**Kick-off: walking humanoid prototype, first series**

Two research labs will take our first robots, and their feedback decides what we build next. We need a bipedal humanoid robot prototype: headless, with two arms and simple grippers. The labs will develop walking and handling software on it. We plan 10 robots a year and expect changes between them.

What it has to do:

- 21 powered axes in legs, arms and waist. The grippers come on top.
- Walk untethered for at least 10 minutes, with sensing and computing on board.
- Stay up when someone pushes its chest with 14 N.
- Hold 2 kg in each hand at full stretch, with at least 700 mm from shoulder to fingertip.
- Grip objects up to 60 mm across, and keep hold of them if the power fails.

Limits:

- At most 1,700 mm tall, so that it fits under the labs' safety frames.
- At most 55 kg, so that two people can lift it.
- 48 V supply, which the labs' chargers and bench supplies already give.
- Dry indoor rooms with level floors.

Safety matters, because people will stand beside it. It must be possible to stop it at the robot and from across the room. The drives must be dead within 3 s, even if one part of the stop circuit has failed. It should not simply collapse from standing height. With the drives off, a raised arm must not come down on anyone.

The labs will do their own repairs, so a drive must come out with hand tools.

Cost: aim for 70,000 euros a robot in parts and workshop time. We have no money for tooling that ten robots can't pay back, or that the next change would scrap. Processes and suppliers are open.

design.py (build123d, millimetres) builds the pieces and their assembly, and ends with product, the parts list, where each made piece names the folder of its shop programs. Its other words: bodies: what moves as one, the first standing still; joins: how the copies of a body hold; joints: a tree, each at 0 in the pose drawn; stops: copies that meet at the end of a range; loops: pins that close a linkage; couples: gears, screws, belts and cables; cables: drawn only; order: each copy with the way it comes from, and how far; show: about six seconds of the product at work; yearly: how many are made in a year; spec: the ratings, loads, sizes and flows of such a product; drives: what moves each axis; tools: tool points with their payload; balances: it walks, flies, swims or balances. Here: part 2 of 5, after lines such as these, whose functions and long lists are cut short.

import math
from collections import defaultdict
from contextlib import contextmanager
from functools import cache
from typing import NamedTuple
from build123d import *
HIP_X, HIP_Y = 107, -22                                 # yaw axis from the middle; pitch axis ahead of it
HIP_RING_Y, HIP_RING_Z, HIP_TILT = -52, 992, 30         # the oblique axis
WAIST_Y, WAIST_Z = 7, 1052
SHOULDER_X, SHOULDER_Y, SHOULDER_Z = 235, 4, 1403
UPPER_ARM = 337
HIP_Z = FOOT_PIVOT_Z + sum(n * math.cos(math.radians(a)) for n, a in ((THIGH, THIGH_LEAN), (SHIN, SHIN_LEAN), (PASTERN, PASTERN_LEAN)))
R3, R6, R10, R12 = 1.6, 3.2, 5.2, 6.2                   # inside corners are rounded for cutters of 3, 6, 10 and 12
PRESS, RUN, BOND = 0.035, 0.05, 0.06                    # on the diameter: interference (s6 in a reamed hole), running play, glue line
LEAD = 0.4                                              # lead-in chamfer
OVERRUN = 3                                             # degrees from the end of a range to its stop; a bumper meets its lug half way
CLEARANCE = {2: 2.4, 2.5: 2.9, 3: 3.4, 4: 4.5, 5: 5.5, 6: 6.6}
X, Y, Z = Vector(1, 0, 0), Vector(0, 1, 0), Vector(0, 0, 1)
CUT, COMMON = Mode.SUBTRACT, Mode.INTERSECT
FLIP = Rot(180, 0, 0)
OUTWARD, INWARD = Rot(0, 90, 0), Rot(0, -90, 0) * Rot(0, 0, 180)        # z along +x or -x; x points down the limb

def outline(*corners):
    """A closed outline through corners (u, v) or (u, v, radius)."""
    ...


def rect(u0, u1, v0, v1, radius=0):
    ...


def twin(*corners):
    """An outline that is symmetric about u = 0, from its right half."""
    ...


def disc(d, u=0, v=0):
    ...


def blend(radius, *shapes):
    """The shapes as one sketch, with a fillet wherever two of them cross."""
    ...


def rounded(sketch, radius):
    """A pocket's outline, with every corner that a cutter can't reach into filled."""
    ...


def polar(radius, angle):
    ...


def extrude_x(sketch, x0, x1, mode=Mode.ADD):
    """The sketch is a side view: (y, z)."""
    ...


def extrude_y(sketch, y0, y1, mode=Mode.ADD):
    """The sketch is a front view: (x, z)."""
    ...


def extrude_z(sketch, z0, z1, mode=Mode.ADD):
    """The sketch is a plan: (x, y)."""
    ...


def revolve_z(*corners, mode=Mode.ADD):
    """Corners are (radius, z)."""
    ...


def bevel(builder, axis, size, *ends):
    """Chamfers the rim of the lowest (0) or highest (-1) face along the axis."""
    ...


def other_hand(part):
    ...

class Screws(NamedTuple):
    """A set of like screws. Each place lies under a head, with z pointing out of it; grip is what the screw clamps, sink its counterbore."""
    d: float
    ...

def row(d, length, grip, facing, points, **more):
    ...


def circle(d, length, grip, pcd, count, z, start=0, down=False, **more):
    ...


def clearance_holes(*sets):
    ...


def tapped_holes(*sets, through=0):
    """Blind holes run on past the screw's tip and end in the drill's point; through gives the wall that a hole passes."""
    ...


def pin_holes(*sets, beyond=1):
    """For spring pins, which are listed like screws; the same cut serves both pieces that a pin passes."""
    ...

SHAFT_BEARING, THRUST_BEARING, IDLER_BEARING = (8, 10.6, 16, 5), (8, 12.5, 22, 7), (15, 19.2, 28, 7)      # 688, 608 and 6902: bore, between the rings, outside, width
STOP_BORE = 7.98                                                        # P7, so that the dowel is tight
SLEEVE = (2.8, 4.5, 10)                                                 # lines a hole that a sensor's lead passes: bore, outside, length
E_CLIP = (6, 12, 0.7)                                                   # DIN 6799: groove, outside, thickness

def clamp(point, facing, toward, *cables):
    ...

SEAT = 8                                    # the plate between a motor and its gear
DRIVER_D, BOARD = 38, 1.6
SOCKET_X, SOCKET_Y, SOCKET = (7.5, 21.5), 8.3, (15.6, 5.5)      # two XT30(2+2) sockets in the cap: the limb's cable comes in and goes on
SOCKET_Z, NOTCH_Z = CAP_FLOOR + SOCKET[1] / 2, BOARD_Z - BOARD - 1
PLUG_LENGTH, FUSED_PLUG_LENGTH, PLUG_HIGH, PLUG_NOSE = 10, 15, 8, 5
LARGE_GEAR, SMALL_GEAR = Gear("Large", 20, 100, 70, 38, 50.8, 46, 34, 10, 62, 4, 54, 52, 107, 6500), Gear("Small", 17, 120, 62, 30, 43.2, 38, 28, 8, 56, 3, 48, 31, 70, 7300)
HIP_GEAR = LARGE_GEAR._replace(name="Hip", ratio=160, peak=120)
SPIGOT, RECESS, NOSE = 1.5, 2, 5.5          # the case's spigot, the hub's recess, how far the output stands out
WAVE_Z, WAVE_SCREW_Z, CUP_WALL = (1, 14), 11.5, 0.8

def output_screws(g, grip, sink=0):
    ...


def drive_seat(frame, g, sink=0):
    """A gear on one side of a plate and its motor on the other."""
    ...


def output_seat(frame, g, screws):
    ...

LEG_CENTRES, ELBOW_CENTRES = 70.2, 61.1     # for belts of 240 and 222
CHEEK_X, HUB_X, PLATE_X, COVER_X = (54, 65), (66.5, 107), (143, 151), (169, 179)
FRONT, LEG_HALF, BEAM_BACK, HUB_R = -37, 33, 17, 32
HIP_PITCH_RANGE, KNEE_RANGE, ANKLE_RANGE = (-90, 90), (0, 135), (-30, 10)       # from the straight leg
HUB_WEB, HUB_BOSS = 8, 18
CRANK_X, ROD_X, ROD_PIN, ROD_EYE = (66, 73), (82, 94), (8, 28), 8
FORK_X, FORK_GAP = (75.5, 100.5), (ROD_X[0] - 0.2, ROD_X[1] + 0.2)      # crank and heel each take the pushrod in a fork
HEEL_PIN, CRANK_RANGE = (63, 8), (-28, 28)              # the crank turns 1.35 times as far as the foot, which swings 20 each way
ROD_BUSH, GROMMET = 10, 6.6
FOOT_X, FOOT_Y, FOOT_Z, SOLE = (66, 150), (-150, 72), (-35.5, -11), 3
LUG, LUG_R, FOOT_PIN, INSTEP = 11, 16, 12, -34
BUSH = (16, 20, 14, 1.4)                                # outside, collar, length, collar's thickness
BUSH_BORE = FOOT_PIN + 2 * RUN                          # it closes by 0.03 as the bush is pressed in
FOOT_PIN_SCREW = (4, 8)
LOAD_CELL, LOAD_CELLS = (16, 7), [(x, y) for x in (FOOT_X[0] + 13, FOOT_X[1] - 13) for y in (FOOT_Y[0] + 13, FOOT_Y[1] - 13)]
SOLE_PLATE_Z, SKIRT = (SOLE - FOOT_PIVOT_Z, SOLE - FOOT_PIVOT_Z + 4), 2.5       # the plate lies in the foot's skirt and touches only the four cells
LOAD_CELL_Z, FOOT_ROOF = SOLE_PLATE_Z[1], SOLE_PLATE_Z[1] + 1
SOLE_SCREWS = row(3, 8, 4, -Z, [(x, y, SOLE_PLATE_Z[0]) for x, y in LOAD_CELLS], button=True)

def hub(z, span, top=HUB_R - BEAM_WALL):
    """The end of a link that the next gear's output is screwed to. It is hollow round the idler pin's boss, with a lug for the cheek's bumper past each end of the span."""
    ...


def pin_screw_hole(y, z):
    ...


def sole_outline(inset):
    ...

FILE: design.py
def make_left_foot():
    (inner, outer), (floor, top), (heel_y, heel_z) = FOOT_X, FOOT_Z, HEEL_PIN
    with BuildPart() as piece:
        extrude_z(rect(*FOOT_X, FOOT_Y[0], INSTEP, 4), *FOOT_Z)
        bevel(piece, Axis.Z, 2, -1)
        extrude_z(rect(*FOOT_X, *FOOT_Y, 4), floor, top - 3)
        for x0, x1 in ((inner, inner + LUG), (outer - LUG, outer)):
            extrude_x(outline((-LUG_R, top - 3), (-LUG_R, LUG_R, LUG_R), (LUG_R, LUG_R, LUG_R), (LUG_R, top - 3)), x0, x1)
        for x0, x1 in ((FORK_X[0], FORK_GAP[0]), (FORK_GAP[1], FORK_X[1])):
            extrude_x(outline((heel_y - ROD_EYE, top - 3), (heel_y - ROD_EYE, heel_z + ROD_EYE, 7), (heel_y + ROD_EYE, heel_z + ROD_EYE, 7), (heel_y + ROD_EYE, top - 3)), x0, x1)
        extrude_z(rect(inner + LUG, outer - LUG, -26, 46, R10), top - 10, top, CUT)
        extrude_z(rect(inner + 16, outer - 16, -112, -52, R10), top - 1.2, top, CUT)
        for y0, y1 in ((-106, -86), (-78, -58)):
            extrude_z(rect(inner + 26, outer - 26, y0, y1, R10), top - 2, top, CUT)
        extrude_z(sole_outline(SKIRT), floor, FOOT_ROOF, CUT)
        middle, half, pillar = Pos(sum(FOOT_X) / 2, 0), (outer - inner) / 2 - 3, 26      # hollow underside
        toe = twin((half + 3 - pillar, FOOT_Y[0] + 3, R10), (half + 3 - pillar, FOOT_Y[0] + pillar, 8), (half, FOOT_Y[0] + pillar, R10), (half, -82, R10))
        for pocket, skin in ((toe, 4), (rect(-half, half, -79, INSTEP - 4, R10), 4), (rect(-half + 8, half - 8, -27, 43, R10), 13)):
            extrude_z(middle * pocket, floor, top - skin, CUT)
        for place in LOAD_CELLS:
            extrude_z(disc(LOAD_CELL[0] + 0.2, *place), floor, LOAD_CELL_Z + LOAD_CELL[1], CUT)
        (x0, y0), (x1, y1), way = LOAD_CELLS[0], LOAD_CELLS[-1], 2.75                       # ways for the load cells' leads
        for channel in ((x0 - way, x0 + way, y0, y1), (x1 - way, x1 + way, y0, y1), (x0, x1, y0 - way, y0 + way)):
            extrude_z(rect(*channel), floor, FOOT_ROOF + 5, CUT)
        extrude_z(disc(GROMMET, *LOAD_CELLS[-1]), floor, top, CUT)
        extrude_x(disc(FOOT_PIN), *FOOT_X, CUT)
        for x0, x1 in ((inner, inner + 2), (outer - 2, outer)):
            extrude_x(disc(22), x0, x1, CUT)
        extrude_x(disc(ROD_PIN[0], *HEEL_PIN), *FORK_X, CUT)
        pin_screw_hole(*HEEL_PIN)
        extrude_z(disc(FOOT_PIN_SCREW[0], outer - 6.5), 0, LUG_R, CUT)
    return piece.part


def make_right_foot():
    return other_hand(make_left_foot())


def make_grommet():
    r = GROMMET / 2
    with BuildPart() as piece:
        revolve_z((2.1, -9.8), (r, -9.8), (r, 0), (5, 0), (5, 1.5, 1), (2.1, 1.5))
    return piece.part


def make_load_cell():
    with BuildPart() as piece:
        extrude_z(disc(LOAD_CELL[0]), 1, LOAD_CELL[1])
        extrude_z(disc(8), 0, 1)
        extrude_z(disc(3), 0, 5, CUT)
    return piece.part


def make_sole_plate():
    # under the foot
    with BuildPart() as piece:
        extrude_z(sole_outline(SKIRT + 0.4), *SOLE_PLATE_Z)
        for y0, y1 in ((-118, -43), (-35, 40)):
            extrude_z(rect(FOOT_X[0] + 15, FOOT_X[1] - 15, y0, y1, 8), *SOLE_PLATE_Z, CUT)
        clearance_holes(SOLE_SCREWS)
    return piece.part


def make_sole():
    # under the foot
    with BuildPart() as piece:
        extrude_z(sole_outline(SKIRT + 0.4), 0, SOLE)
        for place in LOAD_CELLS:
            extrude_z(disc(7, *place), 0, SOLE, CUT)
    return piece.part


def make_foot_bush():
    r, inside = (BUSH[0] + PRESS) / 2, BUSH_BORE / 2
    with BuildPart() as piece:
        revolve_z((inside, BUSH[3] - LEAD), (inside + LEAD, BUSH[3]), (BUSH[1] / 2, BUSH[3]), (BUSH[1] / 2, 0), (r, 0), (r, LEAD - BUSH[2]), (r - LEAD, -BUSH[2]), (inside, -BUSH[2]))
    return piece.part


# ---------------------------------------------------------------- hips and pelvis
FLANGE_Z = (38, 49)                                     # above the hip pitch axis
YAW_SEAT_Z = HIP_Z + FLANGE_Z[1] - RECESS + HIP_GEAR.length
YAW_GEAR = Pos(HIP_X, 0, YAW_SEAT_Z) * Rot(0, 180, 0)
HIP_FRAME = Pos(0, HIP_Y, HIP_Z)
OBLIQUE = Pos(HIP_X, HIP_RING_Y, HIP_RING_Z) * Rot(90 - HIP_TILT, 0, 0)     # z points out of the hip, forward and up
RING_D, RING_Z, CONE_TOP = 115, (-20, -4), 24
ROLL_GEAR = Pos(0, 0, RING_Z[1] - SEAT) * Rot(0, 180, 0)
LINK_Z, POST_X = (-64, -48), (40, 46)
WALL_X, PELVIS_Y, WALL_Z, TRAY = (39, 47), (-44, 58), (939, WAIST_Z - SEAT), 5
WAIST_GEAR = Pos(0, WAIST_Y, WAIST_Z)
CONE_LEAD, WAIST_LEAD = (0, -31.5), (0, WAIST_Y - 40)   # where the encoders' leads pass
ARCH, ARCH_UPPER, ARCH_LOWER, SPINE_X = 6, 1027, 955, (14, 47)
YAW_OUTPUT_SCREWS = output_screws(HIP_GEAR, 4.5, sink=4.5)
LUG_SCREWS = row(5, 16, 5.5, Z, [(x, y, FLANGE_Z[0] + 5.5) for x, y in ((71.5, -24), (99, -24), (71.5, -2))], sink=5.5)
LUG_PINS = row(4, 16, 8, Z, [(x, y, FLANGE_Z[0] + 8) for x, y in ((85, -26), (70.5, 9))], sink=3)
LUG_EAR = (90, 52, 8)                                   # behind the yaw gear the lug is screwed on from below: as far as x and y, thickness
LUG_EAR_SCREWS = row(5, 16, LUG_EAR[2], -Z, [(x, 44, FLANGE_Z[0] - LUG_EAR[2]) for x in (72.5, 84)])
LINK_SCREWS = output_screws(HIP_GEAR, 8, sink=6)
YAW_RANGE, WAIST_RANGE = (-45, 45), (-45, 45)
YAW_STOPS = [(HIP_X + u, v - HIP_Y) for u, v in (polar(47, 90 + s * 12.5) for s in (1, -1))]      # two dowels in the flange meet the yaw posts
STOP_POST = (CLEARANCE[5], 12, 21)                      # one under the torso meets two on the waist seat
RING_CLAMP = clamp((-10.5, RING_D / 2, sum(RING_Z) / 2), Y, X, 6, 6)
PELVIS_CLAMP, FLANGE_CLAMP = clamp((WALL_X[1], 16, 1031), X, Y, 8, 8), clamp((178, 13.5, sum(FLANGE_Z) / 2), X, Y, 8, 8)
WALL_CLAMP = clamp((WALL_X[1], 7.5, 1031), X, -Y, 6)
OUTER_POST_CLAMP, INNER_POST_CLAMP = clamp((HIP_X + POST_X[1], 15, 950), X, Y, 8, 8), clamp((HIP_X - POST_X[0], 15, 950), X, Y, 6)


def post_rows(frame, length, spread, **more):
    """A pair through each yaw post, into the part that lies in the frame."""
    return [row(4, length, POST_X[1] - POST_X[0], X * s, [(s * POST_X[1], y, 0) for y in (-spread, spread)], **more).at(frame) for s in (1, -1)]


POST_ENDS = Pos(HIP_X, 0, YAW_SEAT_Z + SEAT / 2), OBLIQUE * Pos(0, 0, sum(LINK_Z) / 2)
POST_LOW, POST_HIGH = (post_rows(end, 16, 5.5, button=True) for end in POST_ENDS)
POST_LOW_PINS, POST_HIGH_PINS = (post_rows(end, 12, 14.5) for end in POST_ENDS)
POST_FRONT = -24
STRAP_SCREWS = row(3, 8, 3, -Y, [(sum(POST_X) / 2, POST_FRONT - 3, z) for z in (862, 903)], button=True)
RING_SCREWS = row(6, 16, 8, -X, [(WALL_X[0] - HIP_X, y, sum(RING_Z) / 2) for y in (15, 27, 39)])
RING_PINS = row(4, 16, 8, -X, [(WALL_X[0] - HIP_X, y, sum(RING_Z) / 2) for y in (5, 49)])
CONE_SCREWS = circle(3, 10, 4, 102, 10, 0, button=True)
COWL_SCREWS = circle(3, 10, 4, 63, 2, CONE_TOP + 4)
WALL_MIDDLE = sum(WALL_X) / 2
SEAT_SCREWS = row(5, 20, SEAT, Z, [(WALL_MIDDLE, y, WAIST_Z) for y in (-32, -4, 46)])
SEAT_POST_SCREW = row(5, 40, SEAT + STOP_POST[2], Z, [(WALL_MIDDLE, 29, WAIST_Z + STOP_POST[2])])
TRAY_SCREWS = row(4, 16, TRAY, -Z, [(WALL_MIDDLE, y, WALL_Z[0] - TRAY) for y in (-22, 7, 36)])
ARCH_SCREWS = row(4, 16, ARCH, -Y, [(WALL_MIDDLE, PELVIS_Y[0] - ARCH, z) for z in (950, 976)], button=True)
ARCH_TOP_SCREW = row(4, 16, ARCH, -Y, [(26, PELVIS_Y[0] - ARCH, WAIST_Z - SEAT / 2)], button=True)
REAR_SCREWS = row(4, 16, 8, Y, [(WALL_MIDDLE, PELVIS_Y[1] + 8, z) for z in (960, 1020)], sink=4)
IMU_SCREWS = row(3, 10, 4, Z, [(x, 10, WALL_Z[0] + 4) for x in (-19, 19)])


def both_sides(screws):
    """The set with its mirror image across the robot's middle."""
    return screws._replace(places=screws.places + [mirrored(p) for p in screws.places])


def mirrored(place):
    """Where the right-hand twin of a piece goes, if the piece is symmetric about its own XZ plane or mirrored in it."""
    plane = Plane(place)
    origin, x_dir, z_dir = (Vector(-v.X, v.Y, v.Z) for v in (plane.origin, plane.x_dir, plane.z_dir))
    return Location(Plane(origin, x_dir, z_dir))


def mirror_by(axis, middle):
    """For a piece that serves both sides: its plane of symmetry is square to x or y, and passes through middle."""
    return Pos(2 * middle, 0, 0) * Rot(0, 0, 180) if axis == X else Pos(0, 2 * middle, 0)


def make_left_hip_lug():
    with BuildPart() as piece:
        extrude_x(twin((HUB_R, -HUB_R, HUB_R), (HUB_R, FLANGE_Z[0])), *HUB_X)
        extrude_z(rect(HUB_X[0], LUG_EAR[0], 0, LUG_EAR[1]), FLANGE_Z[0] - LUG_EAR[2], FLANGE_Z[0])
        hub(0, HIP_PITCH_RANGE, 21)
        extrude_z(rect(78, HUB_X[1] - 3, -17, HUB_R - 4, R12), 25, FLANGE_Z[0], CUT)
        for x0, x1 in ((77, 88), (91, 103)):
            for z0, z1 in ((2, 11), (14, 21)):
                extrude_y(rect(x0, x1, z0, z1, R6), -HUB_R, 4 - HUB_R, CUT)
        tapped_holes(LUG_SCREWS)
        pin_holes(LUG_PINS)
        clearance_holes(LUG_EAR_SCREWS)
    return piece.part


def make_right_hip_lug():
    return other_hand(make_left_hip_lug())


def make_left_hip_flange():
    ear = FLANGE_CLAMP.place.position.X
    with BuildPart() as piece:
        extrude_z(outline((56, -20, 8), (68, -32, 8), (156, -32, 8), (170, -18, 8), (ear, 6, 8), (ear, 38, 8), (126, 76, 14), (88, 76, 14), (56, 52, 14)), *FLANGE_Z)
        bevel(piece, Axis.Z, 1, -1)
        output_seat(HIP_FRAME.inverse() * YAW_GEAR, HIP_GEAR, YAW_OUTPUT_SCREWS)
        extrude_z(outline((138, -24, R10), (163, -24, R10), (167, 0, R10), (167, 38, R10), (138, 59, R10)), *FLANGE_Z, CUT)
        for pocket in ((107, 134, -28, -5), (92, 132, 48.5, 60)):
            extrude_z(rect(*pocket, R10), FLANGE_Z[0] + 3, FLANGE_Z[1], CUT)
        for place in YAW_STOPS:
            extrude_z(disc(STOP_BORE, *place), *FLANGE_Z, CUT)
        clearance_holes(LUG_SCREWS)
        pin_holes(LUG_PINS)
        tapped_holes(LUG_EAR_SCREWS, through=FLANGE_Z[1] - FLANGE_Z[0])
        tapped_holes(FLANGE_CLAMP.screw)
    return piece.part


def make_right_hip_flange():
    return other_hand(make_left_hip_flange())


def make_yaw_seat():
    with BuildPart() as piece:
        extrude_z(blend(R10, disc(72), rect(-POST_X[0], POST_X[0], -19, 19)), -SEAT, 0)
        drive_seat(Pos(), HIP_GEAR)
        tapped_holes(*(s.at(YAW_GEAR.inverse()) for s in POST_LOW))
        pin_holes(*(s.at(YAW_GEAR.inverse()) for s in POST_LOW_PINS))
    return piece.part


def make_yaw_post():
    with BuildPart() as piece:
        extrude_x(outline((POST_FRONT, 850, 4), (19, 850, 1), (22, 962, 12), (10, 988, 8), (-6, 988, 8), (POST_FRONT, 952, 12)), 0, POST_X[1] - POST_X[0])
        extrude_x(rect(-14, 9, 897, 940, 8), 0, 6, CUT)
        extrude_x(rect(-14, 9, 857, 874, 5), 0, 6, CUT)
        here = Pos(-HIP_X - POST_X[0], 0, 0)
        clearance_holes(POST_LOW[0].at(here), POST_HIGH[0].at(here))
        pin_holes(POST_LOW_PINS[0].at(here), POST_HIGH_PINS[0].at(here))
        tapped_holes(STRAP_SCREWS.at(Pos(-POST_X[0], 0, 0)), through=13)
        tapped_holes(OUTER_POST_CLAMP.screw.at(here), through=POST_X[1] - POST_X[0])
    return piece.part


def make_yaw_strap():
    """The bowed guard beside the hip yaw motor; x is from the yaw axis."""
    with BuildPart() as piece:
        extrude_y(outline((27, 854, 2), (47, 854, 2), (47, 911, 2), (30, 919, 3), (22, 919, 2), (22, 905, 15), (29, 884, 30), (27, 866, 10)), POST_FRONT - 3, POST_FRONT)
        extrude_y(outline((31, 858, 2), (39, 858, 2), (39, 910, 2), (26, 915, 2), (26, 905.5, 11), (33, 884, 34), (31, 866, 10)), POST_FRONT - 3, POST_FRONT, CUT)
        clearance_holes(STRAP_SCREWS)
    return piece.part


def make_hip_link():
    # behind the hip ring
    with BuildPart() as piece:
        extrude_z(twin((20, -26, 6), (POST_X[0], -20), (POST_X[0], 20), (20, 26, 6)), *LINK_Z)
        extrude_z(rect(-POST_X[0], POST_X[0], -30, -22.5), LINK_Z[0], LINK_Z[0] + 6, CUT)       # room for the yaw motor
        output_seat(ROLL_GEAR, HIP_GEAR, LINK_SCREWS)
        extrude_z(disc(24), *LINK_Z, CUT)
        tapped_holes(*(s.at(OBLIQUE.inverse()) for s in POST_HIGH))
        pin_holes(*(s.at(OBLIQUE.inverse()) for s in POST_HIGH_PINS))
    return piece.part


def make_left_hip_ring():
    ear = WALL_X[1] - HIP_X
    with BuildPart() as piece:
        extrude_z(disc(RING_D) + outline((ear, 0), (-RING_D / 2, -4), (0, 0), (0, RING_D / 2), (ear, RING_D / 2)), *RING_Z)
        extrude_z(disc(96), -33, RING_Z[0])
        extrude_z(disc(91), -33, RING_Z[1] - SEAT, CUT)
        drive_seat(ROLL_GEAR, HIP_GEAR)
        extrude_y(disc(4.5, 0, RING_Z[1] - SEAT - WAVE_SCREW_Z), 0, RING_D / 2, CUT)      # a key reaches the wave generator's set screw here
        for angle in range(0, 360, 60):                                 # ways for air and for the encoder's lead
            extrude_z(Rot(0, 0, angle + 30) * rect(36.5, 44, -11, 11, R6), *RING_Z, CUT)
        tapped_holes(RING_SCREWS, CONE_SCREWS, RING_CLAMP.screw)
        pin_holes(RING_PINS)
    return piece.part


def make_right_hip_ring():
    return other_hand(make_left_hip_ring())


def make_hip_cone():
    with BuildPart() as piece:
        revolve_z((43, RING_Z[1]), (56, RING_Z[1]), (56, -1), (55, 0), (46, 0), (35.5, CONE_TOP), (28, CONE_TOP), (28, 16), (36, 16), (43, 0))
        clearance_holes(CONE_SCREWS)
        tapped_holes(COWL_SCREWS, through=8)
        extrude_z(disc(SLEEVE[1], *CONE_LEAD), 16, CONE_TOP, CUT)
    return piece.part


def make_hip_cowl():
    """The dark, spoked core over the hip roll motor."""
    with BuildPart() as piece:
        revolve_z((28, CONE_TOP), (35.5, CONE_TOP), (35.5, 44, 10), (24, 58), (19, 58), (18, 54), (8, 54), (6.5, 60), (3, 60), (3, 51), (24, 51), (28, 48))
        spoke = outline((5, 53), (5, 57.5), (18, 57), (25, 60.5, 3), (37.5, 45, 10), (37.5, CONE_TOP + 3), (32, CONE_TOP + 3), (32, 44), (23, 53))
        for angle in range(30, 360, 60):
            extrude(Rot(0, 0, angle) * (Plane.XZ * spoke), 1.5, both=True)
        for angle in range(0, 360, 60):
            extrude_z(disc(6, *polar(13, angle)), 50, 56, CUT)
            extrude_z(Rot(0, 0, angle) * rect(21, 27 if angle % 180 == 0 else 33, -7.5, 7.5, 2.5), 49, 62, CUT)
        for angle in (0, 180):
            extrude_z(Rot(0, 0, angle) * rect(27, 45, -3.3, 3.3), CONE_TOP + COWL_SCREWS.grip, 60, CUT)
        extrude_z(rect(-2.5, 2.5, -34, 0), CONE_TOP, 46, CUT)          # for the encoder's lead
        half, z = SOCKET_Y + SOCKET[0] / 2 + 0.5, RING_Z[1] - SOCKET_Z
        extrude_z(rect(-half, half, 20, 45), z - PLUG_HIGH / 2 - 0.5, z + PLUG_HIGH / 2 + 0.5, CUT)       # the plugs go in here
        clearance_holes(COWL_SCREWS)
    return piece.part


def make_pelvis_wall():
    with BuildPart() as piece:
        extrude_x(rect(*PELVIS_Y, *WALL_Z), *WALL_X)
        extrude_x(outline((-26, 956, 6), (44, 956, 6), (44, 1026, 6), (2, 1026, 6), (-26, 978, 6)), *WALL_X, CUT)
        clearance_holes(RING_SCREWS.at(OBLIQUE))
        pin_holes(RING_PINS.at(OBLIQUE))
        tapped_holes(SEAT_SCREWS, SEAT_POST_SCREW, TRAY_SCREWS, ARCH_SCREWS, REAR_SCREWS)
        tapped_holes(PELVIS_CLAMP.screw, WALL_CLAMP.screw, through=WALL_X[1] - WALL_X[0])
    return piece.part


def make_waist_seat():
    # inside the pelvis
    with BuildPart() as piece:
        extrude_z(rect(-49.5, 49.5, *PELVIS_Y, 2), WALL_Z[1], WAIST_Z)
        drive_seat(WAIST_GEAR, LARGE_GEAR)
        extrude_z(rect(-32, 32, 45, 70, R10), WALL_Z[1], WAIST_Z, CUT)
        extrude_z(disc(SLEEVE[1], *WAIST_LEAD), WALL_Z[1], WAIST_Z, CUT)
        clearance_holes(both_sides(SEAT_SCREWS), both_sides(SEAT_POST_SCREW))
        tapped_holes(both_sides(ARCH_TOP_SCREW))
    return piece.part


def make_pelvis_tray():
    floor = WALL_Z[0] - TRAY
    with BuildPart() as piece:
        extrude_z(rect(-WALL_X[1], WALL_X[1], *PELVIS_Y), floor, WALL_Z[0])
        extrude_z(rect(0.5 - WALL_X[0], WALL_X[0] - 0.5, PELVIS_Y[0], PELVIS_Y[0] + 3), WALL_Z[0], 984)
        chamfer(piece.edges().filter_by(Axis.X).group_by(Axis.Z)[0].sort_by(Axis.Y)[0], 3)
        for s in (1, -1):                   # room for the yaw post
            extrude_z(disc(40, s * (WALL_X[1] + 18), -10), floor, WALL_Z[0], CUT)
        clearance_holes(both_sides(TRAY_SCREWS))
        tapped_holes(IMU_SCREWS, through=TRAY)
    return piece.part


def make_hip_arch():
    """The two bright arcs round the hip, and the tab and panel that join them to the pelvis."""
    y = PELVIS_Y[0]
    with BuildPart() as piece:
        extrude_y(outline((SPINE_X[0], 938, 14), (58, 938), (58, 950), (SPINE_X[1], 950), (SPINE_X[1], 1030), (74, 1060), (84, 1080), (SPINE_X[0], 1082)), y - ARCH, y)
        extrude_y(disc(116, HIP_X, ARCH_UPPER) & rect(0, 200, 1012, 1100), y - ARCH, y)
        extrude_y(disc(112, HIP_X, ARCH_LOWER) & rect(0, 200, 890, 950), y - ARCH, y)
        extrude_y(rect(HIP_X - 41, HIP_X + 41, 984, ARCH_UPPER + 45, 30), y - ARCH, y, CUT)
        extrude_y(disc(90, HIP_X, ARCH_LOWER), y - ARCH, y, CUT)
        extrude_y(rect(22, 48, 1058, 1072, 3), y - ARCH, y, CUT)
        extrude_y(rect(22, 38, 1012, 1036, 3), y - ARCH, y, CUT)
        for z, radius, angles in ((ARCH_UPPER, 51.5, range(-8, 121, 20)), (ARCH_LOWER, 50.5, range(210, 331, 30))):
            for angle in angles:
                u, v = polar(radius, angle)
                extrude_y(disc(4.5, HIP_X + u, z + v), y - ARCH, y, CUT)
        clearance_holes(ARCH_SCREWS, ARCH_TOP_SCREW)
    return piece.part


def make_left_rear_housing():
    """The round housings behind the hip, which guard the leg's cable."""
    y, upper, lower = PELVIS_Y[1], 1030, 966
    with BuildPart() as piece:
        extrude_y(blend(R10, disc(112, HIP_X, upper), disc(108, HIP_X, lower), rect(WALL_X[0] - 2, HIP_X, 950, 1032, 3)), y, y + 12)
        extrude_y(disc(112, HIP_X, upper) & rect(0, 200, 1014, 1100), y - 18, y)
        extrude_y(disc(107, HIP_X, upper) + disc(103, HIP_X, lower), y - 18, y + 9.5, CUT)
        extrude_y(disc(56, HIP_X, upper + 6), y, y + 12, CUT)
        extrude_y(disc(50, HIP_X, lower - 18), y, y + 12, CUT)
        clearance_holes(REAR_SCREWS)
    return piece.part


def make_right_rear_housing():
    return other_hand(make_left_rear_housing())


def make_imu():
    # inside the pelvis
    with BuildPart() as piece:
        extrude_z(rect(-24, 24, -2, 22, 3), WALL_Z[0], WALL_Z[0] + 4)
        extrude_z(rect(-14, 14, -2, 22, 2), WALL_Z[0], WALL_Z[0] + 12)
        clearance_holes(IMU_SCREWS)
    return piece.part


# ---------------------------------------------------------------- torso
UPRIGHT_X, TORSO_Y = (84, 92), (-50, 62)
BASE_Z = (WAIST_Z + LARGE_GEAR.length - RECESS, WAIST_Z + LARGE_GEAR.length + 8)
BEAM_X, BEAM_Y, BEAM_Z = 160, (-62, 20), (1498, 1544)
BEAM_SLOPE = ((BEAM_Y[0], BEAM_Z[1] - 27), (BEAM_Y[0] + 27, BEAM_Z[1]))       # the slotted face, at 45 degrees
BEAM_CAP = (-41, 1514)
RAIL, RAILS = (26, 28), [(-35, 1430), (49, 1458)]                   # deep, high; (y, z) of each
ROLLER_D, ROLLER, TIE_D, TIE = 28, (-35, 1331), 8, (-43, 1353)
BAY_Y, BAY_Z, BAY_X = (-58, -32), (1106, 1313), 73
CAMERA_Y, CAMERA_Z, CAMERA_X, LENS_Z = (-76, -40), (1229, 1296), -16, 1276
SHELF_Y, SHELF, SHELVES = (-22, 62), 8, (1197, 1250)
BATTERY, COMPUTER = (144, 105, 97), (124, 92, 36)
BATTERY_Y, BATTERY_EAR = -18, 4                                     # it slides in from behind, and its four ears are screwed to the uprights
POWER_BOARD, POWER_BOARD_Y, STANDOFF = (152, 84), 16, 6
POWER_FRAME = Pos(0, POWER_BOARD_Y, SHELVES[1] + SHELF + STANDOFF)
POWER_HEADERS = {"hip": (67, -1), "thigh": (67, 9), "shin": (67, 19), "waist": (-67, -11), "arm": (67, -22), "battery": (0, 33), "contactor": (6, -4), "coil": (27, -10), "resistor": (-42, 32),
                 "computer": (18, -19), "stop": (-27, 21), "radio": (27, 21), "arming": (0, -37), "switch 1": (68, -36), "switch 2": (43, -37)}
HANGING_HEADERS = ("hip", "thigh", "shin", "waist")                 # under the board
PANEL_Z, STOP_Z = (1198, 1346), 1324                                # the back panel and what it carries
CONTACTOR_X, CONTACTOR, RESISTOR_Z, RECEIVER = 48, (36, 48), 1291, (56, 1288)
SWITCHES, JACK_Z, SWITCH_Y = (1166, 1148), 1130, -25
BASE_OUTPUT_SCREWS = output_screws(LARGE_GEAR, 3.5, sink=4.5)


def side_screws(d, points):
    """Through the left upright into what spans the torso."""
    return row(d, 20 if d > 4 else 16, UPRIGHT_X[1] - UPRIGHT_X[0], X, [(UPRIGHT_X[1], y, z) for y, z in points], button=d < 5)


BASE_SCREWS = side_screws(5, [(y, sum(BASE_Z) / 2 + 0.5) for y in (-22, 10, 52)])
SHELF_SCREWS = [side_screws(4, [(y, z + SHELF / 2) for y in (-12, 46)]) for z in SHELVES]
BAY_SCREWS = side_screws(4, [(-42, z) for z in (1117, 1275)])
RAIL_SCREWS = [side_screws(4, [(y, z + dz) for dz in (-7, 7)]) for y, z in RAILS]
ROLLER_SCREW, TIE_SCREW = side_screws(4, [ROLLER]), side_screws(3, [TIE])
CAMERA_BOX_SCREWS = row(3, 12, 7, X, [(BAY_X + 7, -47, z) for z in (1240, 1288)], sink=4)
CAMERA_SCREWS = row(3, 8, 3.5, Z, [(CAMERA_X + dx, -62, CAMERA_Z[1] - 3.5) for dx in (-22.5, 22.5)], sink=3.5)
BATTERY_SCREWS = row(4, 14, BATTERY_EAR, Y, [(sum(UPRIGHT_X) / 2, TORSO_Y[1] + BATTERY_EAR, z) for z in (1114, 1180)])
BASE_POST_SCREW = row(5, 30, STOP_POST[2], -Z, [(0, WAIST_Y + 48, BASE_Z[0] - STOP_POST[2])])
COMPUTER_SCREWS = row(3, 10, 4.5, -Z, [(x, y, SHELVES[0] + 3.5) for x in (-56, 56) for y in (-12, 44)], sink=3.5)
BOARD_HOLES = [(x, y) for x in (-55, 55) for y in (-32, 32)]
BOARD_SCREWS = row(3, 14, STANDOFF + BOARD, Z, [(x, y + POWER_BOARD_Y, SHELVES[1] + SHELF + STANDOFF + BOARD) for x, y in BOARD_HOLES])
BAY_WALL_SCREWS = row(3, 8, 2, -Y, [(x, SHELF_Y[0] - 2, SHELVES[0] + SHELF / 2) for x in (-34, 34)], button=True)
PANEL_SCREWS = row(3, 8, 2, Y, [(sum(UPRIGHT_X) / 2, TORSO_Y[1] + 2, z) for z in (1204, 1272, 1338)], button=True)
CONTACTOR_SCREWS = row(4, 10, 2, Z, [(x, 0, 2) for x in (-24, 24)], button=True)
RESISTOR_SCREWS = row(3, 8, 4.5, -Z, [(s * 19.85, s * 10.7, -2.5) for s in (1, -1)], button=True)
RECEIVER_SCREWS = row(3, 8, 2, -Z, [(x, 0, 0) for x in (-14, 14)], button=True)
SWITCH_PLATE_SCREWS = row(3, 8, 2, X, [(UPRIGHT_X[1] + 2, SWITCH_Y, z) for z in (1112, 1186)], button=True)
BEAM_SCREWS = row(4, 16, 6, Z, [(sum(UPRIGHT_X) / 2, y, BEAM_Z[0] + 6) for y in (-21, 3)])
BEAM_CAP_SCREW = row(4, 12, 4, X, [(BEAM_X + 4, *BEAM_CAP)], button=True)
PLUG_X = 60
LEG_CLAMP, WAIST_CLAMP = clamp((UPRIGHT_X[0], 12, 1149.5), -X, Y, 6, 8, 8), clamp((UPRIGHT_X[0], 3, 1149.5), -X, -Y, 6)
PANEL_NUTS = {6: (0.75, 9, 2), 8: (0.75, 11, 2), 22: (1, 27, 5)}     # by thread: pitch, across flats, thickness

# shoulders
BLOCK_X, SHOULDER_PLATE_X, SHOULDER_CHEEK_X, COLLAR_X, FLANGE_X = (UPRIGHT_X[1], 134), (134, 160), (160, 172), 184, (186, 196)
SHOULDER, SHOULDER_PITCH_RANGE, PITCH_HEAD = Pos(0, SHOULDER_Y, SHOULDER_Z), (-170, 60), -18
SHOULDER_LEAD = polar(44, PITCH_HEAD - 90)                          # the encoder's lead passes under the gear

KEY_PIN, KEY_BORE, KEY_PIN_R = 6, 5.98, 39                          # two dowels key the barrel to the flange; the upper one runs on into the collar as the stop
SHOULDER_CLAMP = clamp((152, 60, -62), Y, -Z, 6)
PITCH_GEAR = Pos(FLANGE_X[0] + RECESS - LARGE_GEAR.length, 0, 0) * OUTWARD
BLOCK_HOLES = [(y, z) for y in (-40, 46) for z in (-88, -12)]
BLOCK_SCREWS = row(5, 60, 53, X, [(UPRIGHT_X[1] + 53, y, z) for y, z in BLOCK_HOLES], sink=15)
COLLAR_SCREWS = row(4, 14, 6, X, [(SHOULDER_CHEEK_X[0] + 6, *polar(42, a)) for a in (45, 135, 225, 315)])
CHEEK_TOP_SCREWS = row(4, 16, 8, X, [(BEAM_X + 8, y, BEAM_Z[0] + 9 - SHOULDER_Z) for y in (-6, 8)], sink=8)
FLANGE_SCREWS = output_screws(LARGE_GEAR, 3.5, sink=4.5)


def make_torso_base():
    with BuildPart() as piece:
        extrude_z(rect(-UPRIGHT_X[0], UPRIGHT_X[0], -30, TORSO_Y[1]), *BASE_Z)
        output_seat(WAIST_GEAR, LARGE_GEAR, BASE_OUTPUT_SCREWS)
        for s in (1, -1):
            extrude_z(rect(s * 27, s * 55, -23, 55, R10), *BASE_Z, CUT)
            for y0, y1 in ((-15, 4), (16, 44)):                            # cable ways
                extrude_z(rect(s * 69, s * 95, y0, y1, R10), *BASE_Z, CUT)
        extrude_z(rect(-21, 21, 36, 48, R10), *BASE_Z, CUT)
        tapped_holes(BASE_POST_SCREW, through=BASE_Z[1] - BASE_Z[0])
        tapped_holes(both_sides(BASE_SCREWS))
    return piece.part


def make_upright():
    with BuildPart() as piece:
        extrude_x(rect(*TORSO_Y, BASE_Z[0], BEAM_Z[0], 3), *UPRIGHT_X)
        for window in ((-35, -15, 1120, 1177), (-8, 50, 1104, 1146), (-8, 50, 1153, 1192), (-40, 53, 1210, 1245), (-28, 42, 1264, 1312), (-24, 42, 1319, 1362), (-24, 42, 1369, 1440), (-40, 38, 1447, 1481)):
            extrude_x(rect(*window, 6), *UPRIGHT_X, CUT)
        clearance_holes(BASE_SCREWS, *SHELF_SCREWS, BAY_SCREWS, *RAIL_SCREWS, ROLLER_SCREW, TIE_SCREW)
        tapped_holes(BLOCK_SCREWS.at(SHOULDER), SWITCH_PLATE_SCREWS, through=8)
        tapped_holes(LEG_CLAMP.screw, WAIST_CLAMP.screw, through=8)
        tapped_holes(BATTERY_SCREWS, through=12)
        tapped_holes(PANEL_SCREWS, BEAM_SCREWS)
    return piece.part


def make_top_beam():
    slope = Pos(0, *(sum(c) / 2 for c in zip(*BEAM_SLOPE))) * Rot(45, 0, 0)
    with BuildPart() as piece:
        extrude_x(outline((BEAM_Y[0], BEAM_Z[0]), (BEAM_Y[1], BEAM_Z[0]), (BEAM_Y[1], BEAM_Z[1]), *BEAM_SLOPE[::-1]), -BEAM_X, BEAM_X)
        extrude_z(rect(1 - UPRIGHT_X[0], UPRIGHT_X[0] - 1, -34, 40, R10), BEAM_Z[0], BEAM_Z[0] + 13, CUT)
        for s in (1, -1):
            for x0, x1 in ((1.5, UPRIGHT_X[0] - 1), (UPRIGHT_X[1] + 1, BEAM_X - 8)):       # hollowed from below, in steps under the slope
                for y, z in ((BEAM_Y[0] + 3, 1515), (-47, 1527), (-34, BEAM_Z[1] - 3)):
                    extrude_z(rect(s * x0, s * x1, y, BEAM_Y[1] - 3, R10), BEAM_Z[0], z, CUT)
            extrude_z(rect(s * 10, s * 66, -27, 9, R10), BEAM_Z[0], BEAM_Z[1], CUT)
            extrude_z(rect(s * 74, s * 144, -27, 9, R10), BEAM_Z[0] + BEAM_SCREWS.grip, BEAM_Z[1], CUT)
            for x0, x1 in ((8, 76), (98, 146)):
                extrude_y(rect(s * x0, s * x1, BEAM_Z[0] + 19, BEAM_Z[1] - 8, R10), BEAM_Y[1] - 4, BEAM_Y[1], CUT)
            for x0, x1, y in ((8, 48, 8), (60, 104, 8), (118, 146, 8), (0, 30, -8), (44, 74, -8), (104, 132, -8)):
                extrude(slope * rect(s * (x0 + 4), s * x1, y - 3.5, y + 3.5, R6), -4, dir=Plane(slope).z_dir, mode=CUT)
            for x0, x1 in ((12, 46), (56, 72), (106, 114), (124, 132), (140, 147)):
                extrude_y(rect(s * x0, s * x1, BEAM_Z[0] + 5, BEAM_Z[0] + 12, R6), BEAM_Y[0], BEAM_Y[0] + 4, CUT)
        clearance_holes(both_sides(BEAM_SCREWS))
        tapped_holes(both_sides(BEAM_CAP_SCREW), both_sides(CHEEK_TOP_SCREWS.at(SHOULDER)), through=12)
    return piece.part


def make_beam_cap():
    with BuildPart() as piece:
        revolve_z((CLEARANCE[4] / 2, 0), (15, 0), (15, 2.5), (13.5, 4), (CLEARANCE[4] / 2, 4))
    return piece.part


def make_chest_rail():
    (deep, high), (y, z) = RAIL, RAILS[0]
    with BuildPart() as piece:
        extrude_x(rect(-deep / 2, deep / 2, -high / 2, high / 2), -UPRIGHT_X[0], UPRIGHT_X[0])
        extrude_y(rect(-66, 66, -3.5, 3.5, R6), -deep / 2, 4 - deep / 2, CUT)
        for x0, x1 in ((-70, -25), (-22, 22), (25, 70)):
            extrude_z(rect(x0, x1, -7, 10.5, R10), -high / 2, high / 2, CUT)
            for v in (-9, 9):
                extrude_y(rect(x0 + 4, x1 - 4, v - 2.6, v + 2.6, 2.6), -deep / 2, 0, CUT)
        tapped_holes(both_sides(RAIL_SCREWS[0].at(Pos(0, -y, -z))))
    return piece.part


def make_chest_tube():
    with BuildPart() as piece:
        extrude_z(disc(ROLLER_D) - disc(ROLLER_D - 4), 6 - UPRIGHT_X[0], UPRIGHT_X[0] - 6)
    return piece.part


def make_tube_plug():
    """z = 0 lies on the upright."""
    r, spigot = ROLLER_D / 2, (ROLLER_D - 4 - BOND) / 2
    with BuildPart() as piece:
        revolve_z((0, 0), (8, 0), (8, -4), (r - 1.5, -4), (r, -5.5), (r, -6), (spigot, -6), (spigot, LEAD - 11), (spigot - LEAD, -11), (0, -11))
        tapped_holes(ROLLER_SCREW._replace(places=[Pos(0, 0, ROLLER_SCREW.grip)]), through=11)
    return piece.part


def make_tie_rod():
    with BuildPart() as piece:
        extrude_z(disc(TIE_D), -UPRIGHT_X[0], UPRIGHT_X[0])
        tapped_holes(TIE_SCREW._replace(places=[end * Pos(0, 0, UPRIGHT_X[1]) for end in (Pos(), FLIP)]))
    return piece.part


def make_bay_frame():
    with BuildPart() as piece:
        extrude_y(rect(-UPRIGHT_X[0], UPRIGHT_X[0], *BAY_Z, 5), *BAY_Y)
        bevel(piece, Axis.Y, 2, 0)
        extrude_y(rect(-BAY_X, BAY_X, BAY_Z[0] + 20, CAMERA_Z[1] + 4, R6), *BAY_Y, CUT)
        slots = [(-51, 51, 1109, 1123), (-80, 80, 1303, 1310)] + [(s * 75, s * 82, 1124, 1233) for s in (1, -1)]
        for slot in slots:
            extrude_y(rect(*slot, R6), BAY_Y[0] + 4, BAY_Y[1], CUT)
        for x in (-PLUG_X, PLUG_X):
            extrude_z(disc(10.1, x, -45), BAY_Z[0], BAY_Z[0] + 20, CUT)
        clearance_holes(both_sides(CAMERA_BOX_SCREWS))
        low, high = (both_sides(BAY_SCREWS._replace(places=[place])) for place in BAY_SCREWS.places)
        tapped_holes(low)
        tapped_holes(high, through=UPRIGHT_X[0] - BAY_X)
    return piece.part


def make_camera_box():
    front, back = CAMERA_Y
    with BuildPart() as piece:
        extrude_z(twin((BAY_X - 7, front), (BAY_X, front + 10), (BAY_X, back)), *CAMERA_Z)
        extrude_y(rect(-BAY_X + 9.5, BAY_X - 9.5, CAMERA_Z[0] + 6.5, CAMERA_Z[1] - 7, R10), front + 4, back, CUT)
        for x0, x1 in ((-63, CAMERA_X - 28), (CAMERA_X - 17, CAMERA_X + 17), (CAMERA_X + 28, 63)):
            extrude_y(rect(x0, x1, LENS_Z, CAMERA_Z[1] - 2.5, R10), front + 6, back, CUT)
        extrude_y(twin((56, CAMERA_Z[0] - 1), (50, CAMERA_Z[0] + 4, R12)), front, back, CUT)
        for x0, x1 in ((-46, -26), (-19, 1)):
            extrude_y(rect(x0, x1, LENS_Z - 6, LENS_Z + 6, 4), front, front + 4, CUT)
        extrude_y(disc(9, 11, LENS_Z), front, front + 4, CUT)
        extrude_y(disc(2.4, -12, LENS_Z + 13), front, front + 2, CUT)
        extrude_y(rect(-18, 20, 1240, 1253, R3), front, front + 2, CUT)
        tapped_holes(both_sides(CAMERA_BOX_SCREWS), through=9.5)
        clearance_holes(CAMERA_SCREWS)
    return piece.part


def make_depth_camera():
    with BuildPart() as piece:
        extrude_y(rect(CAMERA_X - 42, CAMERA_X + 42, LENS_Z - 13, LENS_Z + 13, 8), CAMERA_Y[0] + 4.5, CAMERA_Y[0] + 29.5)
        tapped_holes(CAMERA_SCREWS)
    return piece.part


def make_shelf(level):
    z = SHELVES[level]
    with BuildPart() as piece:
        extrude_z(rect(-UPRIGHT_X[0], UPRIGHT_X[0], *SHELF_Y), z, z + SHELF)
        extrude_z(rect(-49, 49, -10, 55, 6), z, z + SHELF, CUT)
        for s in (1, -1):
            extrude_z(rect(s * (57 if level else 62), s * 95, -6, 41, 6), z, z + SHELF, CUT)      # cable ways
        tapped_holes(both_sides(SHELF_SCREWS[level]))
        if level:
            tapped_holes(BOARD_SCREWS, through=SHELF)
        else:
            clearance_holes(COMPUTER_SCREWS)
            tapped_holes(BAY_WALL_SCREWS)
    return piece.part


def make_bay_wall():
    with BuildPart() as piece:
        extrude_y(rect(-76, 76, BASE_Z[1] + 0.5, SHELVES[0] + SHELF - 0.5, 2), SHELF_Y[0] - 2, SHELF_Y[0])
        extrude_y(rect(-50, 50, 1182, 1187, 2.5), SHELF_Y[0] - 2, SHELF_Y[0], CUT)
        for half, z in ((70, 1168), (70, 1152)):                           # the seams across it
            extrude_y(rect(-half, half, z - 1.25, z + 1.25, 1.25), SHELF_Y[0] - 2, SHELF_Y[0], CUT)
        clearance_holes(BAY_WALL_SCREWS)
    return piece.part


def on_panel(x, z):
    """On the back panel's inner face, with z pointing to the back."""
    return Pos(x, TORSO_Y[1], z) * Rot(-90, 0, 0)


def make_back_panel():
    y, plug_z = TORSO_Y[1], POWER_FRAME.position.Z + BOARD + 4
    with BuildPart() as piece:
        extrude_y(rect(-UPRIGHT_X[1], UPRIGHT_X[1], *PANEL_Z, 5), y, y + 2)
        for z in range(1212, 1250, 14):
            for s in (1, -1):
                extrude_y(rect(s * 5, s * 76, z - 4, z + 4, 4), y, y + 2, CUT)
        extrude_y(rect(-76, -36, 1274, 1298, 4), y, y + 2, CUT)
        extrude_y(rect(-11, 11, plug_z - 6.5, plug_z + 6.5, 2), y, y + 2, CUT)      # the battery's plug
        extrude_y(disc(22.3, 0, STOP_Z), y, y + 2, CUT)                    # IEC 60947-5-1 panel hole
        extrude_y(disc(8.4, *RECEIVER), y, y + 2, CUT)
        clearance_holes(both_sides(PANEL_SCREWS), both_sides(CONTACTOR_SCREWS.at(on_panel(CONTACTOR_X, STOP_Z))),
                        RESISTOR_SCREWS.at(on_panel(0, RESISTOR_Z)), RECEIVER_SCREWS.at(on_panel(*RECEIVER)))
    return piece.part


def make_contactor():
    with BuildPart() as piece:
        extrude_z(disc(CONTACTOR[0]), -CONTACTOR[1], 0)
        extrude_z(rect(-29, 29, -7, 7, 6), -9, 0)
        tapped_holes(CONTACTOR_SCREWS, through=9)
    return piece.part


def make_brake_resistor():
    with BuildPart() as piece:
        extrude_x(twin((14, 0), (14, -2.5), (7, -2.5), (7, -15, 4)), -25, 25)
        clearance_holes(RESISTOR_SCREWS)
    return piece.part


def make_stop_receiver():
    with BuildPart() as piece:
        extrude_z(rect(-20, 20, -13, 13, 3), 2, 16)
        extrude_z(disc(8), -3, 2)
        tapped_holes(RECEIVER_SCREWS)
    return piece.part


def make_switch_plate():
    x = UPRIGHT_X[1]
    with BuildPart() as piece:
        extrude_x(rect(SWITCH_Y - 12, SWITCH_Y + 12, 1106, 1192, 4), x, x + 2)
        for z, d in (*((z, 6.2) for z in SWITCHES), (JACK_Z, 8.2)):
            extrude_x(disc(d, SWITCH_Y, z), x, x + 2, CUT)
        clearance_holes(SWITCH_PLATE_SCREWS)
    return piece.part


def make_toggle_switch():
    """As for socket and stop button, z = 0 is the outside of a 2 mm panel."""
    with BuildPart() as piece:
        revolve_z((0, -14), (6, -14), (6, -2), (3, -2), (3, 6), (1.5, 6), (2.2, 21), (0, 22))
    return piece.part


def make_charge_socket():
    with BuildPart() as piece:
        revolve_z((0, -14), (5.5, -14), (5.5, -2), (4, -2), (4, 10), (2.8, 10), (2.8, 1), (0, 1))
    return piece.part


def make_stop_button():
    with BuildPart() as piece:
        revolve_z((0, -24), (10, -24), (10, -10), (11, -10), (11, 0), (14.5, 0), (14.5, 2), (9, 2), (9, 10), (16, 10), (16, 16, 3), (0, 19))
    return piece.part


def make_nut(d, across, thick):
    with BuildPart() as piece:
        with BuildSketch():
            RegularPolygon(across / 2, 6, major_radius=False)
            Circle(d / 2, mode=CUT)
        extrude(amount=thick)
    return piece.part


def make_panel_nut(d):
    return make_nut(d, *PANEL_NUTS[d][1:])


def make_arming_socket():
    with BuildPart() as piece:
        revolve_z((0, -12), (5, -12), (5, 0), (7, 0), (7, 7), (5, 9), (5, 16), (3.5, 16), (3.5, 14), (0, 14))
    return piece.part


def make_battery():
    with BuildPart() as piece:
        extrude_z(rect(-BATTERY[0] / 2, BATTERY[0] / 2, BATTERY_Y, BATTERY_Y + BATTERY[1], 5), BASE_Z[1], BASE_Z[1] + BATTERY[2])
        for place in BATTERY_SCREWS.places:
            extrude_y(rect(-UPRIGHT_X[1] - 2, UPRIGHT_X[1] + 2, place.position.Z - 9, place.position.Z + 9, 4), TORSO_Y[1], TORSO_Y[1] + BATTERY_EAR)
        clearance_holes(both_sides(BATTERY_SCREWS))
    return piece.part


def make_computer():
    floor = SHELVES[0] + SHELF
    with BuildPart() as piece:
        extrude_z(rect(-COMPUTER[0] / 2, COMPUTER[0] / 2, -38, COMPUTER[1] - 38, 6), floor, floor + COMPUTER[2])
        for x in range(-48, 49, 12):
            extrude_y(rect(x - 3, x + 3, floor + COMPUTER[2] - 8, floor + COMPUTER[2]), -38, COMPUTER[1], CUT)
        tapped_holes(COMPUTER_SCREWS)
    return piece.part


def make_power_board():
    with BuildPart() as piece:
        extrude_z(rect(-POWER_BOARD[0] / 2, POWER_BOARD[0] / 2, -POWER_BOARD[1] / 2, POWER_BOARD[1] / 2), 0, BOARD)
        for place in BOARD_HOLES:
            extrude_z(disc(3.2, *place), 0, BOARD, CUT)
    return piece.part


def face_pockets(y, pockets):
    for pocket in pockets:
        extrude_y(rect(*pocket, R6), y, y + 4, CUT)


def make_left_shoulder_block():
    inner, outer = BLOCK_X
    with BuildPart() as piece:
        extrude_x(outline((-56, -118, 10), (62, -104, 10), (62, 36, 40), (-56, 36, 40)), inner, outer - 8)
        extrude_x(outline((-47, -113, 4), (55, -101, 4), (55, 0, 6), (-47, 0, 6)), outer - 8, outer)
        posts = [disc(10.5, *place) for place in BLOCK_HOLES]               # hollow
        extrude_x(outline((-53, -114.5, 7), (59, -101, 7), (59, 33, 37), (-53, 33, 37)) - posts, inner, outer - 11, CUT)
        extrude_x(twin((31, -99, R12), (31, -80, 3), (44, -80, R12), (44, -20, R12), (31, -20, 3), (31, 30, 30)).moved(Pos(3, 0)), inner, outer, CUT)
        extrude_x(rect(-60, -28, 10, 45, R6), inner, inner + 3, CUT)       # room for the screw heads on the upright
        face_pockets(-56, [(99, 121, -104, -88), (99, 108, -80, -66), (112, 121, -80, -66), (99, 121, -58, -51), (103, 111, -42, -34), (112, 120, -26, -14)])
        for x, z in ((102, -24), (117, -38), (104, -11)):
            extrude_y(disc(3.4, x, z), -56, -53, CUT)
        clearance_holes(BLOCK_SCREWS._replace(sink=0))
    return piece.part


def make_right_shoulder_block():
    return other_hand(make_left_shoulder_block())


def make_left_shoulder_plate():
    inner, outer = SHOULDER_PLATE_X
    seat = PITCH_GEAR.position.X
    with BuildPart() as piece:
        extrude_x(outline((-50, -112, 12), (60, -102, 12), (60, 44, 26), (-50, 44, 26)), inner, outer)
        bevel(piece, Axis.X, 1.5, -1)
        extrude_x(disc(LARGE_GEAR.d + 2), seat, outer, CUT)
        hollow = twin((35, -101, R10), (35, -80, 3), (50, -80, R10), (50, -20, R10), (35, -20, 3), (35, -4, 3), (50, -4, R10), (50, 41, 24))
        extrude_x(hollow.moved(Pos(3, 0)), inner, seat - SEAT, CUT)
        extrude_x(twin((35, -101, R10), (35, -80, 3), (50, -80, R10), (50, -39, R10)).moved(Pos(3, 0)), inner, outer - 3, CUT)
        extrude_x(rect(40, 56.5, -3, 22, R10), inner, outer - 3, CUT)
        drive_seat(PITCH_GEAR, LARGE_GEAR)
        extrude_x(rect(-30, 38, -96, -54, 10), inner, outer, CUT)
        extrude_x(disc(SLEEVE[1], *SHOULDER_LEAD), inner, outer, CUT)
        face_pockets(-50, [(139, 155, z, z + 12) for z in (-84, -66, -48, -30)] + [(143, 151, -4, 14)])
        clearance_holes(BLOCK_SCREWS)
        tapped_holes(COLLAR_SCREWS)
        tapped_holes(SHOULDER_CLAMP.screw, through=7)
    return piece.part


def make_right_shoulder_plate():
    return other_hand(make_left_shoulder_plate())


def make_left_shoulder_cheek():
    (inner, outer), past = SHOULDER_CHEEK_X, OVERRUN + math.degrees(math.asin(KEY_PIN / 2 / KEY_PIN_R))
    lugs = [Rot(0, 0, 90 + end + s * past) * rect(30, 50, 0, s * 6) for end, s in zip(SHOULDER_PITCH_RANGE, (-1, 1))]
    with BuildPart() as piece:
        extrude_x(blend(R10, disc(98), outline((-22, 0), (36, 0), (36, 128, 24), (-22, 128, 24))), inner, outer)
        extrude_x(disc(98), outer, COLLAR_X)
        extrude_x(disc(44, 7, 100), outer, outer + 3)
        extrude_x(disc(LARGE_GEAR.d + 2), inner, COLLAR_X, CUT)
        extrude_x(rounded(disc(93) - lugs, R10), inner + COLLAR_SCREWS.grip, COLLAR_X, CUT)
        extrude_x(disc(SLEEVE[1], *SHOULDER_LEAD), inner, COLLAR_X, CUT)
        extrude_x(rect(-19, 33, 51, 97, R10), inner, outer - 3, CUT)
        extrude_x(rect(-8, 22, 56, 74, R10), inner, outer, CUT)
        clearance_holes(COLLAR_SCREWS, CHEEK_TOP_SCREWS)
    return piece.part


def make_right_shoulder_cheek():
    return other_hand(make_left_shoulder_cheek())


# ---------------------------------------------------------------- arms
BARREL_D, BARREL_Y, BARREL_FOOT = 70, (-26, 74), 8
ARM_GEAR = Pos(0, -3, 0) * Rot(90, 0, 0)                            # shoulder roll: its output faces forward
ARM_CHEEK_Y, PAD_Y, PAD = (-41, -31), -44, (-28, 28, -69, -23, 22)
SHELL_D, SHELL_BORE, SHELL_Z, PLUG_Z = 91, 85, (-131, -38), -64
SHELL_SECTION = [(SHELL_BORE / 2, SHELL_Z[0]), (SHELL_D / 2, SHELL_Z[0]), (SHELL_D / 2, SHELL_Z[1]), (12.5, SHELL_Z[1]), (12.5, PLUG_Z), (SHELL_BORE / 2, PLUG_Z)]
UPPER_CAGE_Z, LOWER_CAGE_Z = -118, -100
STRIP_X, STRIP_HALF, CAGE_LENGTH = (35, 39), 11, 148
STRIP_EAR, SEAT_EAR = 16.5, 10                                      # the strip is wider where it is pinned, and the seat thicker
TWIST_RANGE, ELBOW_RANGE = (-90, 90), (-120, 60)                    # from the straight arm
TWIST_LUG, TWIST_RIB, TWIST_RIB_ANGLE = (25, 4), (30, 3, -138), 71  # a lug in the band meets two ribs on the spool: radius and half width; the rib's top
ELBOW_STOP = polar(24, -90 - sum(ELBOW_RANGE) / 2)                  # the bumper in the cheek
HEAD_Z, CAGE_RING_Z, CAGE_SEAT_Z, BAND_Z = (-12, 0), (-45, -33), -83, (-CAGE_LENGTH, -120)
CAGE_GEAR = Pos(0, 0, CAGE_SEAT_Z) * Rot(0, 180, 0)
SPOOL_Z = (-176, CAGE_SEAT_Z - SMALL_GEAR.length + RECESS)
WING_Z = (37, UPPER_ARM + UPPER_CAGE_Z + SPOOL_Z[0])
ELBOW_CHEEK_X, ELBOW_HUB_X, ELBOW_PLATE_X, ELBOW_COVER_X = (-44, -33), (-18, 17), (45, 53), (71, 81)
BAR_Z = (LOWER_CAGE_Z, -88)
ELBOW_GEAR = Pos(ELBOW_PLATE_X[0], 0, 0) * INWARD
ELBOW_LEAD = (ELBOW_PLATE_X[0] + NOTCH_Z, -ELBOW_CENTRES)           # the encoder's lead passes the grille here
FOOT_FACE = FLANGE_X[1] - SHOULDER_X
BARREL_SCREWS = row(4, 16, BARREL_FOOT, X, [(FOOT_FACE + BARREL_FOOT, y, z) for y in (-8, 8) for z in (-38, 38)])
LID_SCREWS = row(3, 10, 4, Y, [(u, BARREL_Y[1] + 4, v) for u, v in (polar(31, a) for a in (0, 180))], button=True)
ARM_CHEEK_SCREWS = output_screws(SMALL_GEAR, 4, sink=4)
PAD_SCREWS = row(4, 16, 8, -Y, [(x, ARM_CHEEK_Y[1] - 8, z) for x, z in ((-12, -58), (12, -58), (16, -46))], sink=5)
PAD_PINS = row(4, 12, 6, -Y, [(x, ARM_CHEEK_Y[1] - 6, z) for x, z in ((-21, -54), (23, -44))])      # blind in the cheek
SHELL_SCREWS = Screws(3, 10, 3, [Rot(0, 0, a) * Pos(SHELL_D / 2, 0, -6) * OUTWARD for a in (65, 115, 245, 295)], button=True)
HEAD_SCREWS = Screws(4, 20, 12, [Pos(*polar(33, a), HEAD_Z[0]) * FLIP for a in (42, 138, 222, 318)])


def strip_screws(d, points):
    return row(d, 10, 4, X, [(STRIP_X[1], y, z) for y, z in points], button=True)


STRIP_ENDS = sum(HEAD_Z) / 2, CAGE_SEAT_Z + SEAT_EAR / 2
STRIP_HEAD, STRIP_SEAT = (strip_screws(4, [(y, z) for y in (-5, 5)]) for z in STRIP_ENDS)
STRIP_HEAD_PINS, STRIP_SEAT_PINS = (row(4, 12, 4, X, [(STRIP_X[1], y, z) for y in (-12, 12)]) for z in STRIP_ENDS)
STRIP_RING, STRIP_BAND = (strip_screws(3, [(0, z)]) for z in (sum(CAGE_RING_Z) / 2, -134))
SPOOL_SCREWS = output_screws(SMALL_GEAR, 4)
WING_SCREWS = row(4, 14, 6, -Z, [(x, y, WING_Z[0]) for x in (-24.5, 24.5) for y in (-10, 10)])
WING_PINS = row(4, 12, 6, -Z, [(x, 0, WING_Z[0]) for x in (-24.5, 24.5)])
ELBOW_HUB_SCREWS = output_screws(SMALL_GEAR, HUB_WEB)
ELBOW_PLATE_SCREWS = row(4, 16, 7, -Z, [(sum(ELBOW_PLATE_X) / 2, y, BAR_Z[1] - 7) for y in (-23, 23)], sink=5)
ELBOW_PLATE_PINS = row(4, 16, 8, -Z, [(sum(ELBOW_PLATE_X) / 2, y, BAR_Z[1] - 8) for y in (-15, 15)], sink=4)
ELBOW_CHEEK_SCREWS = row(4, 16, 7, -Z, [(-38, y, BAR_Z[1] - 7) for y in (-12, 12)], sink=5)
ELBOW_COVER_SCREWS = row(4, 14, 5, X, [(ELBOW_COVER_X[0] + 5, y, -90) for y in (-20, 20)], sink=5)
ELBOW_GRILLE_SCREWS = row(3, 14, 8, -Z, [(x, -27, BAR_Z[1] - 8) for x in (-12, 12)], sink=4)
LID_CLAMP, SHELL_CLAMP = clamp((10.5, BARREL_Y[1], -58), -Y, -X, 6, 6), clamp((0, SHELL_D / 2, -96), Y, X, 6)
BAND_CLAMP, ELBOW_CLAMP = clamp((0, 43.5, BAND_Z[0] + 24), Y, X, 6), clamp((sum(ELBOW_PLATE_X) / 2, 33, -38), Y, -X, 6)

# gripper: z = 0 at the lower end of the forearm cage
NECK, PALM_HALF, PALM_Y, PALM_FLOOR = (30, 18), 38, 20, 13          # neck: the wrist's spigot
FINGER_PIVOT, FINGER_PIN, FINGER_TIP, GRIP_Z = (7.5, -92), (29, -95), -240, -200
JAW, THROAT, JAW_PAD, NOTCH_PAD = 0.8, 5, (2, 20, 30), 6.5          # the faces of jaw and throat from the middle; rubber pads: thick, wide, long
FINGER_PIN_BORE = 3.99                                              # N7, for a dowel of 4; palm and lid shut it in
GUIDE_HALF, CROSSHEAD_TOP, STROKE = 12, -56, 7
NUT, LEAD_PITCH, COUPLING_R = (16, 16), 1.5, 8
CLIPS_Z = (-NECK[1] - E_CLIP[2], THRUST_BEARING[3] - NECK[1])       # one on each side of the wrist bearing
LEAD_EFFICIENCY, GRIP_LIMIT = 0.33, 680                             # the driver holds the thrust to half of the wrist bearing's static rating
WRIST_SCREWS = [row(4, 12, 5, Y * s, [(0, s * PALM_Y, -7)], button=True) for s in (1, -1)]
LID_HOLES = [(-30, -62), (26, -30), (-17.5, -30), (30, -62)]
PALM_LID_SCREWS = row(3, 30, 25, Y, [(x, PALM_Y - 8, z) for x, z in LID_HOLES], sink=8)


def make_shoulder_flange():
    gear = Pos(0, 0, -LARGE_GEAR.length + RECESS)
    thick = FLANGE_X[1] - FLANGE_X[0]
    with BuildPart() as piece:
        revolve_z((5, RECESS), ((LARGE_GEAR.output + RUN) / 2, RECESS), ((LARGE_GEAR.output + RUN) / 2, 0), (46, 0), (46, thick - 1), (45, thick), (5, thick))
        clearance_holes(FLANGE_SCREWS.at(gear))
        for s in (1, -1):
            extrude_z(rect(-20, 20, s * 26, s * 39, R12), 0, thick, CUT)
            extrude_z(disc(KEY_BORE, s * KEY_PIN_R), 0, thick, CUT)
        tapped_holes(BARREL_SCREWS.at((Pos(FOOT_FACE - thick, 0, 0) * OUTWARD).inverse()), through=thick)
    return piece.part


def make_shoulder_barrel():
    front, back = BARREL_Y
    with BuildPart() as piece:
        extrude_y(disc(BARREL_D), front, back)
        extrude_y(blend(R10, disc(BARREL_D), rect(FOOT_FACE, FOOT_FACE + BARREL_FOOT, -44, 44)), -16, 16)
        extrude_y(disc(SMALL_GEAR.d + 1.5), front, ARM_GEAR.position.Y, CUT)
        extrude_y(rounded(disc(BARREL_D - 4) - [outline((s * 28, -4), (s * 40, -16), (s * 40, 16), (s * 28, 4)) for s in (1, -1)], R12), ARM_GEAR.position.Y + SEAT, back, CUT)
        extrude_y(rect(-20, 20, -40, 40), back - 15, back, CUT)           # the plugs go in here
        extrude_z(disc(4.5, 0, ARM_GEAR.position.Y - WAVE_SCREW_Z), -BARREL_D, BARREL_D, CUT)      # a key reaches the wave generator's set screw here
        for s in (1, -1):
            extrude_x(disc(KEY_PIN, 0, s * KEY_PIN_R), FOOT_FACE, FOOT_FACE + BARREL_FOOT, CUT)
        drive_seat(ARM_GEAR, SMALL_GEAR)
        clearance_holes(BARREL_SCREWS)
        tapped_holes(LID_SCREWS)
    return piece.part
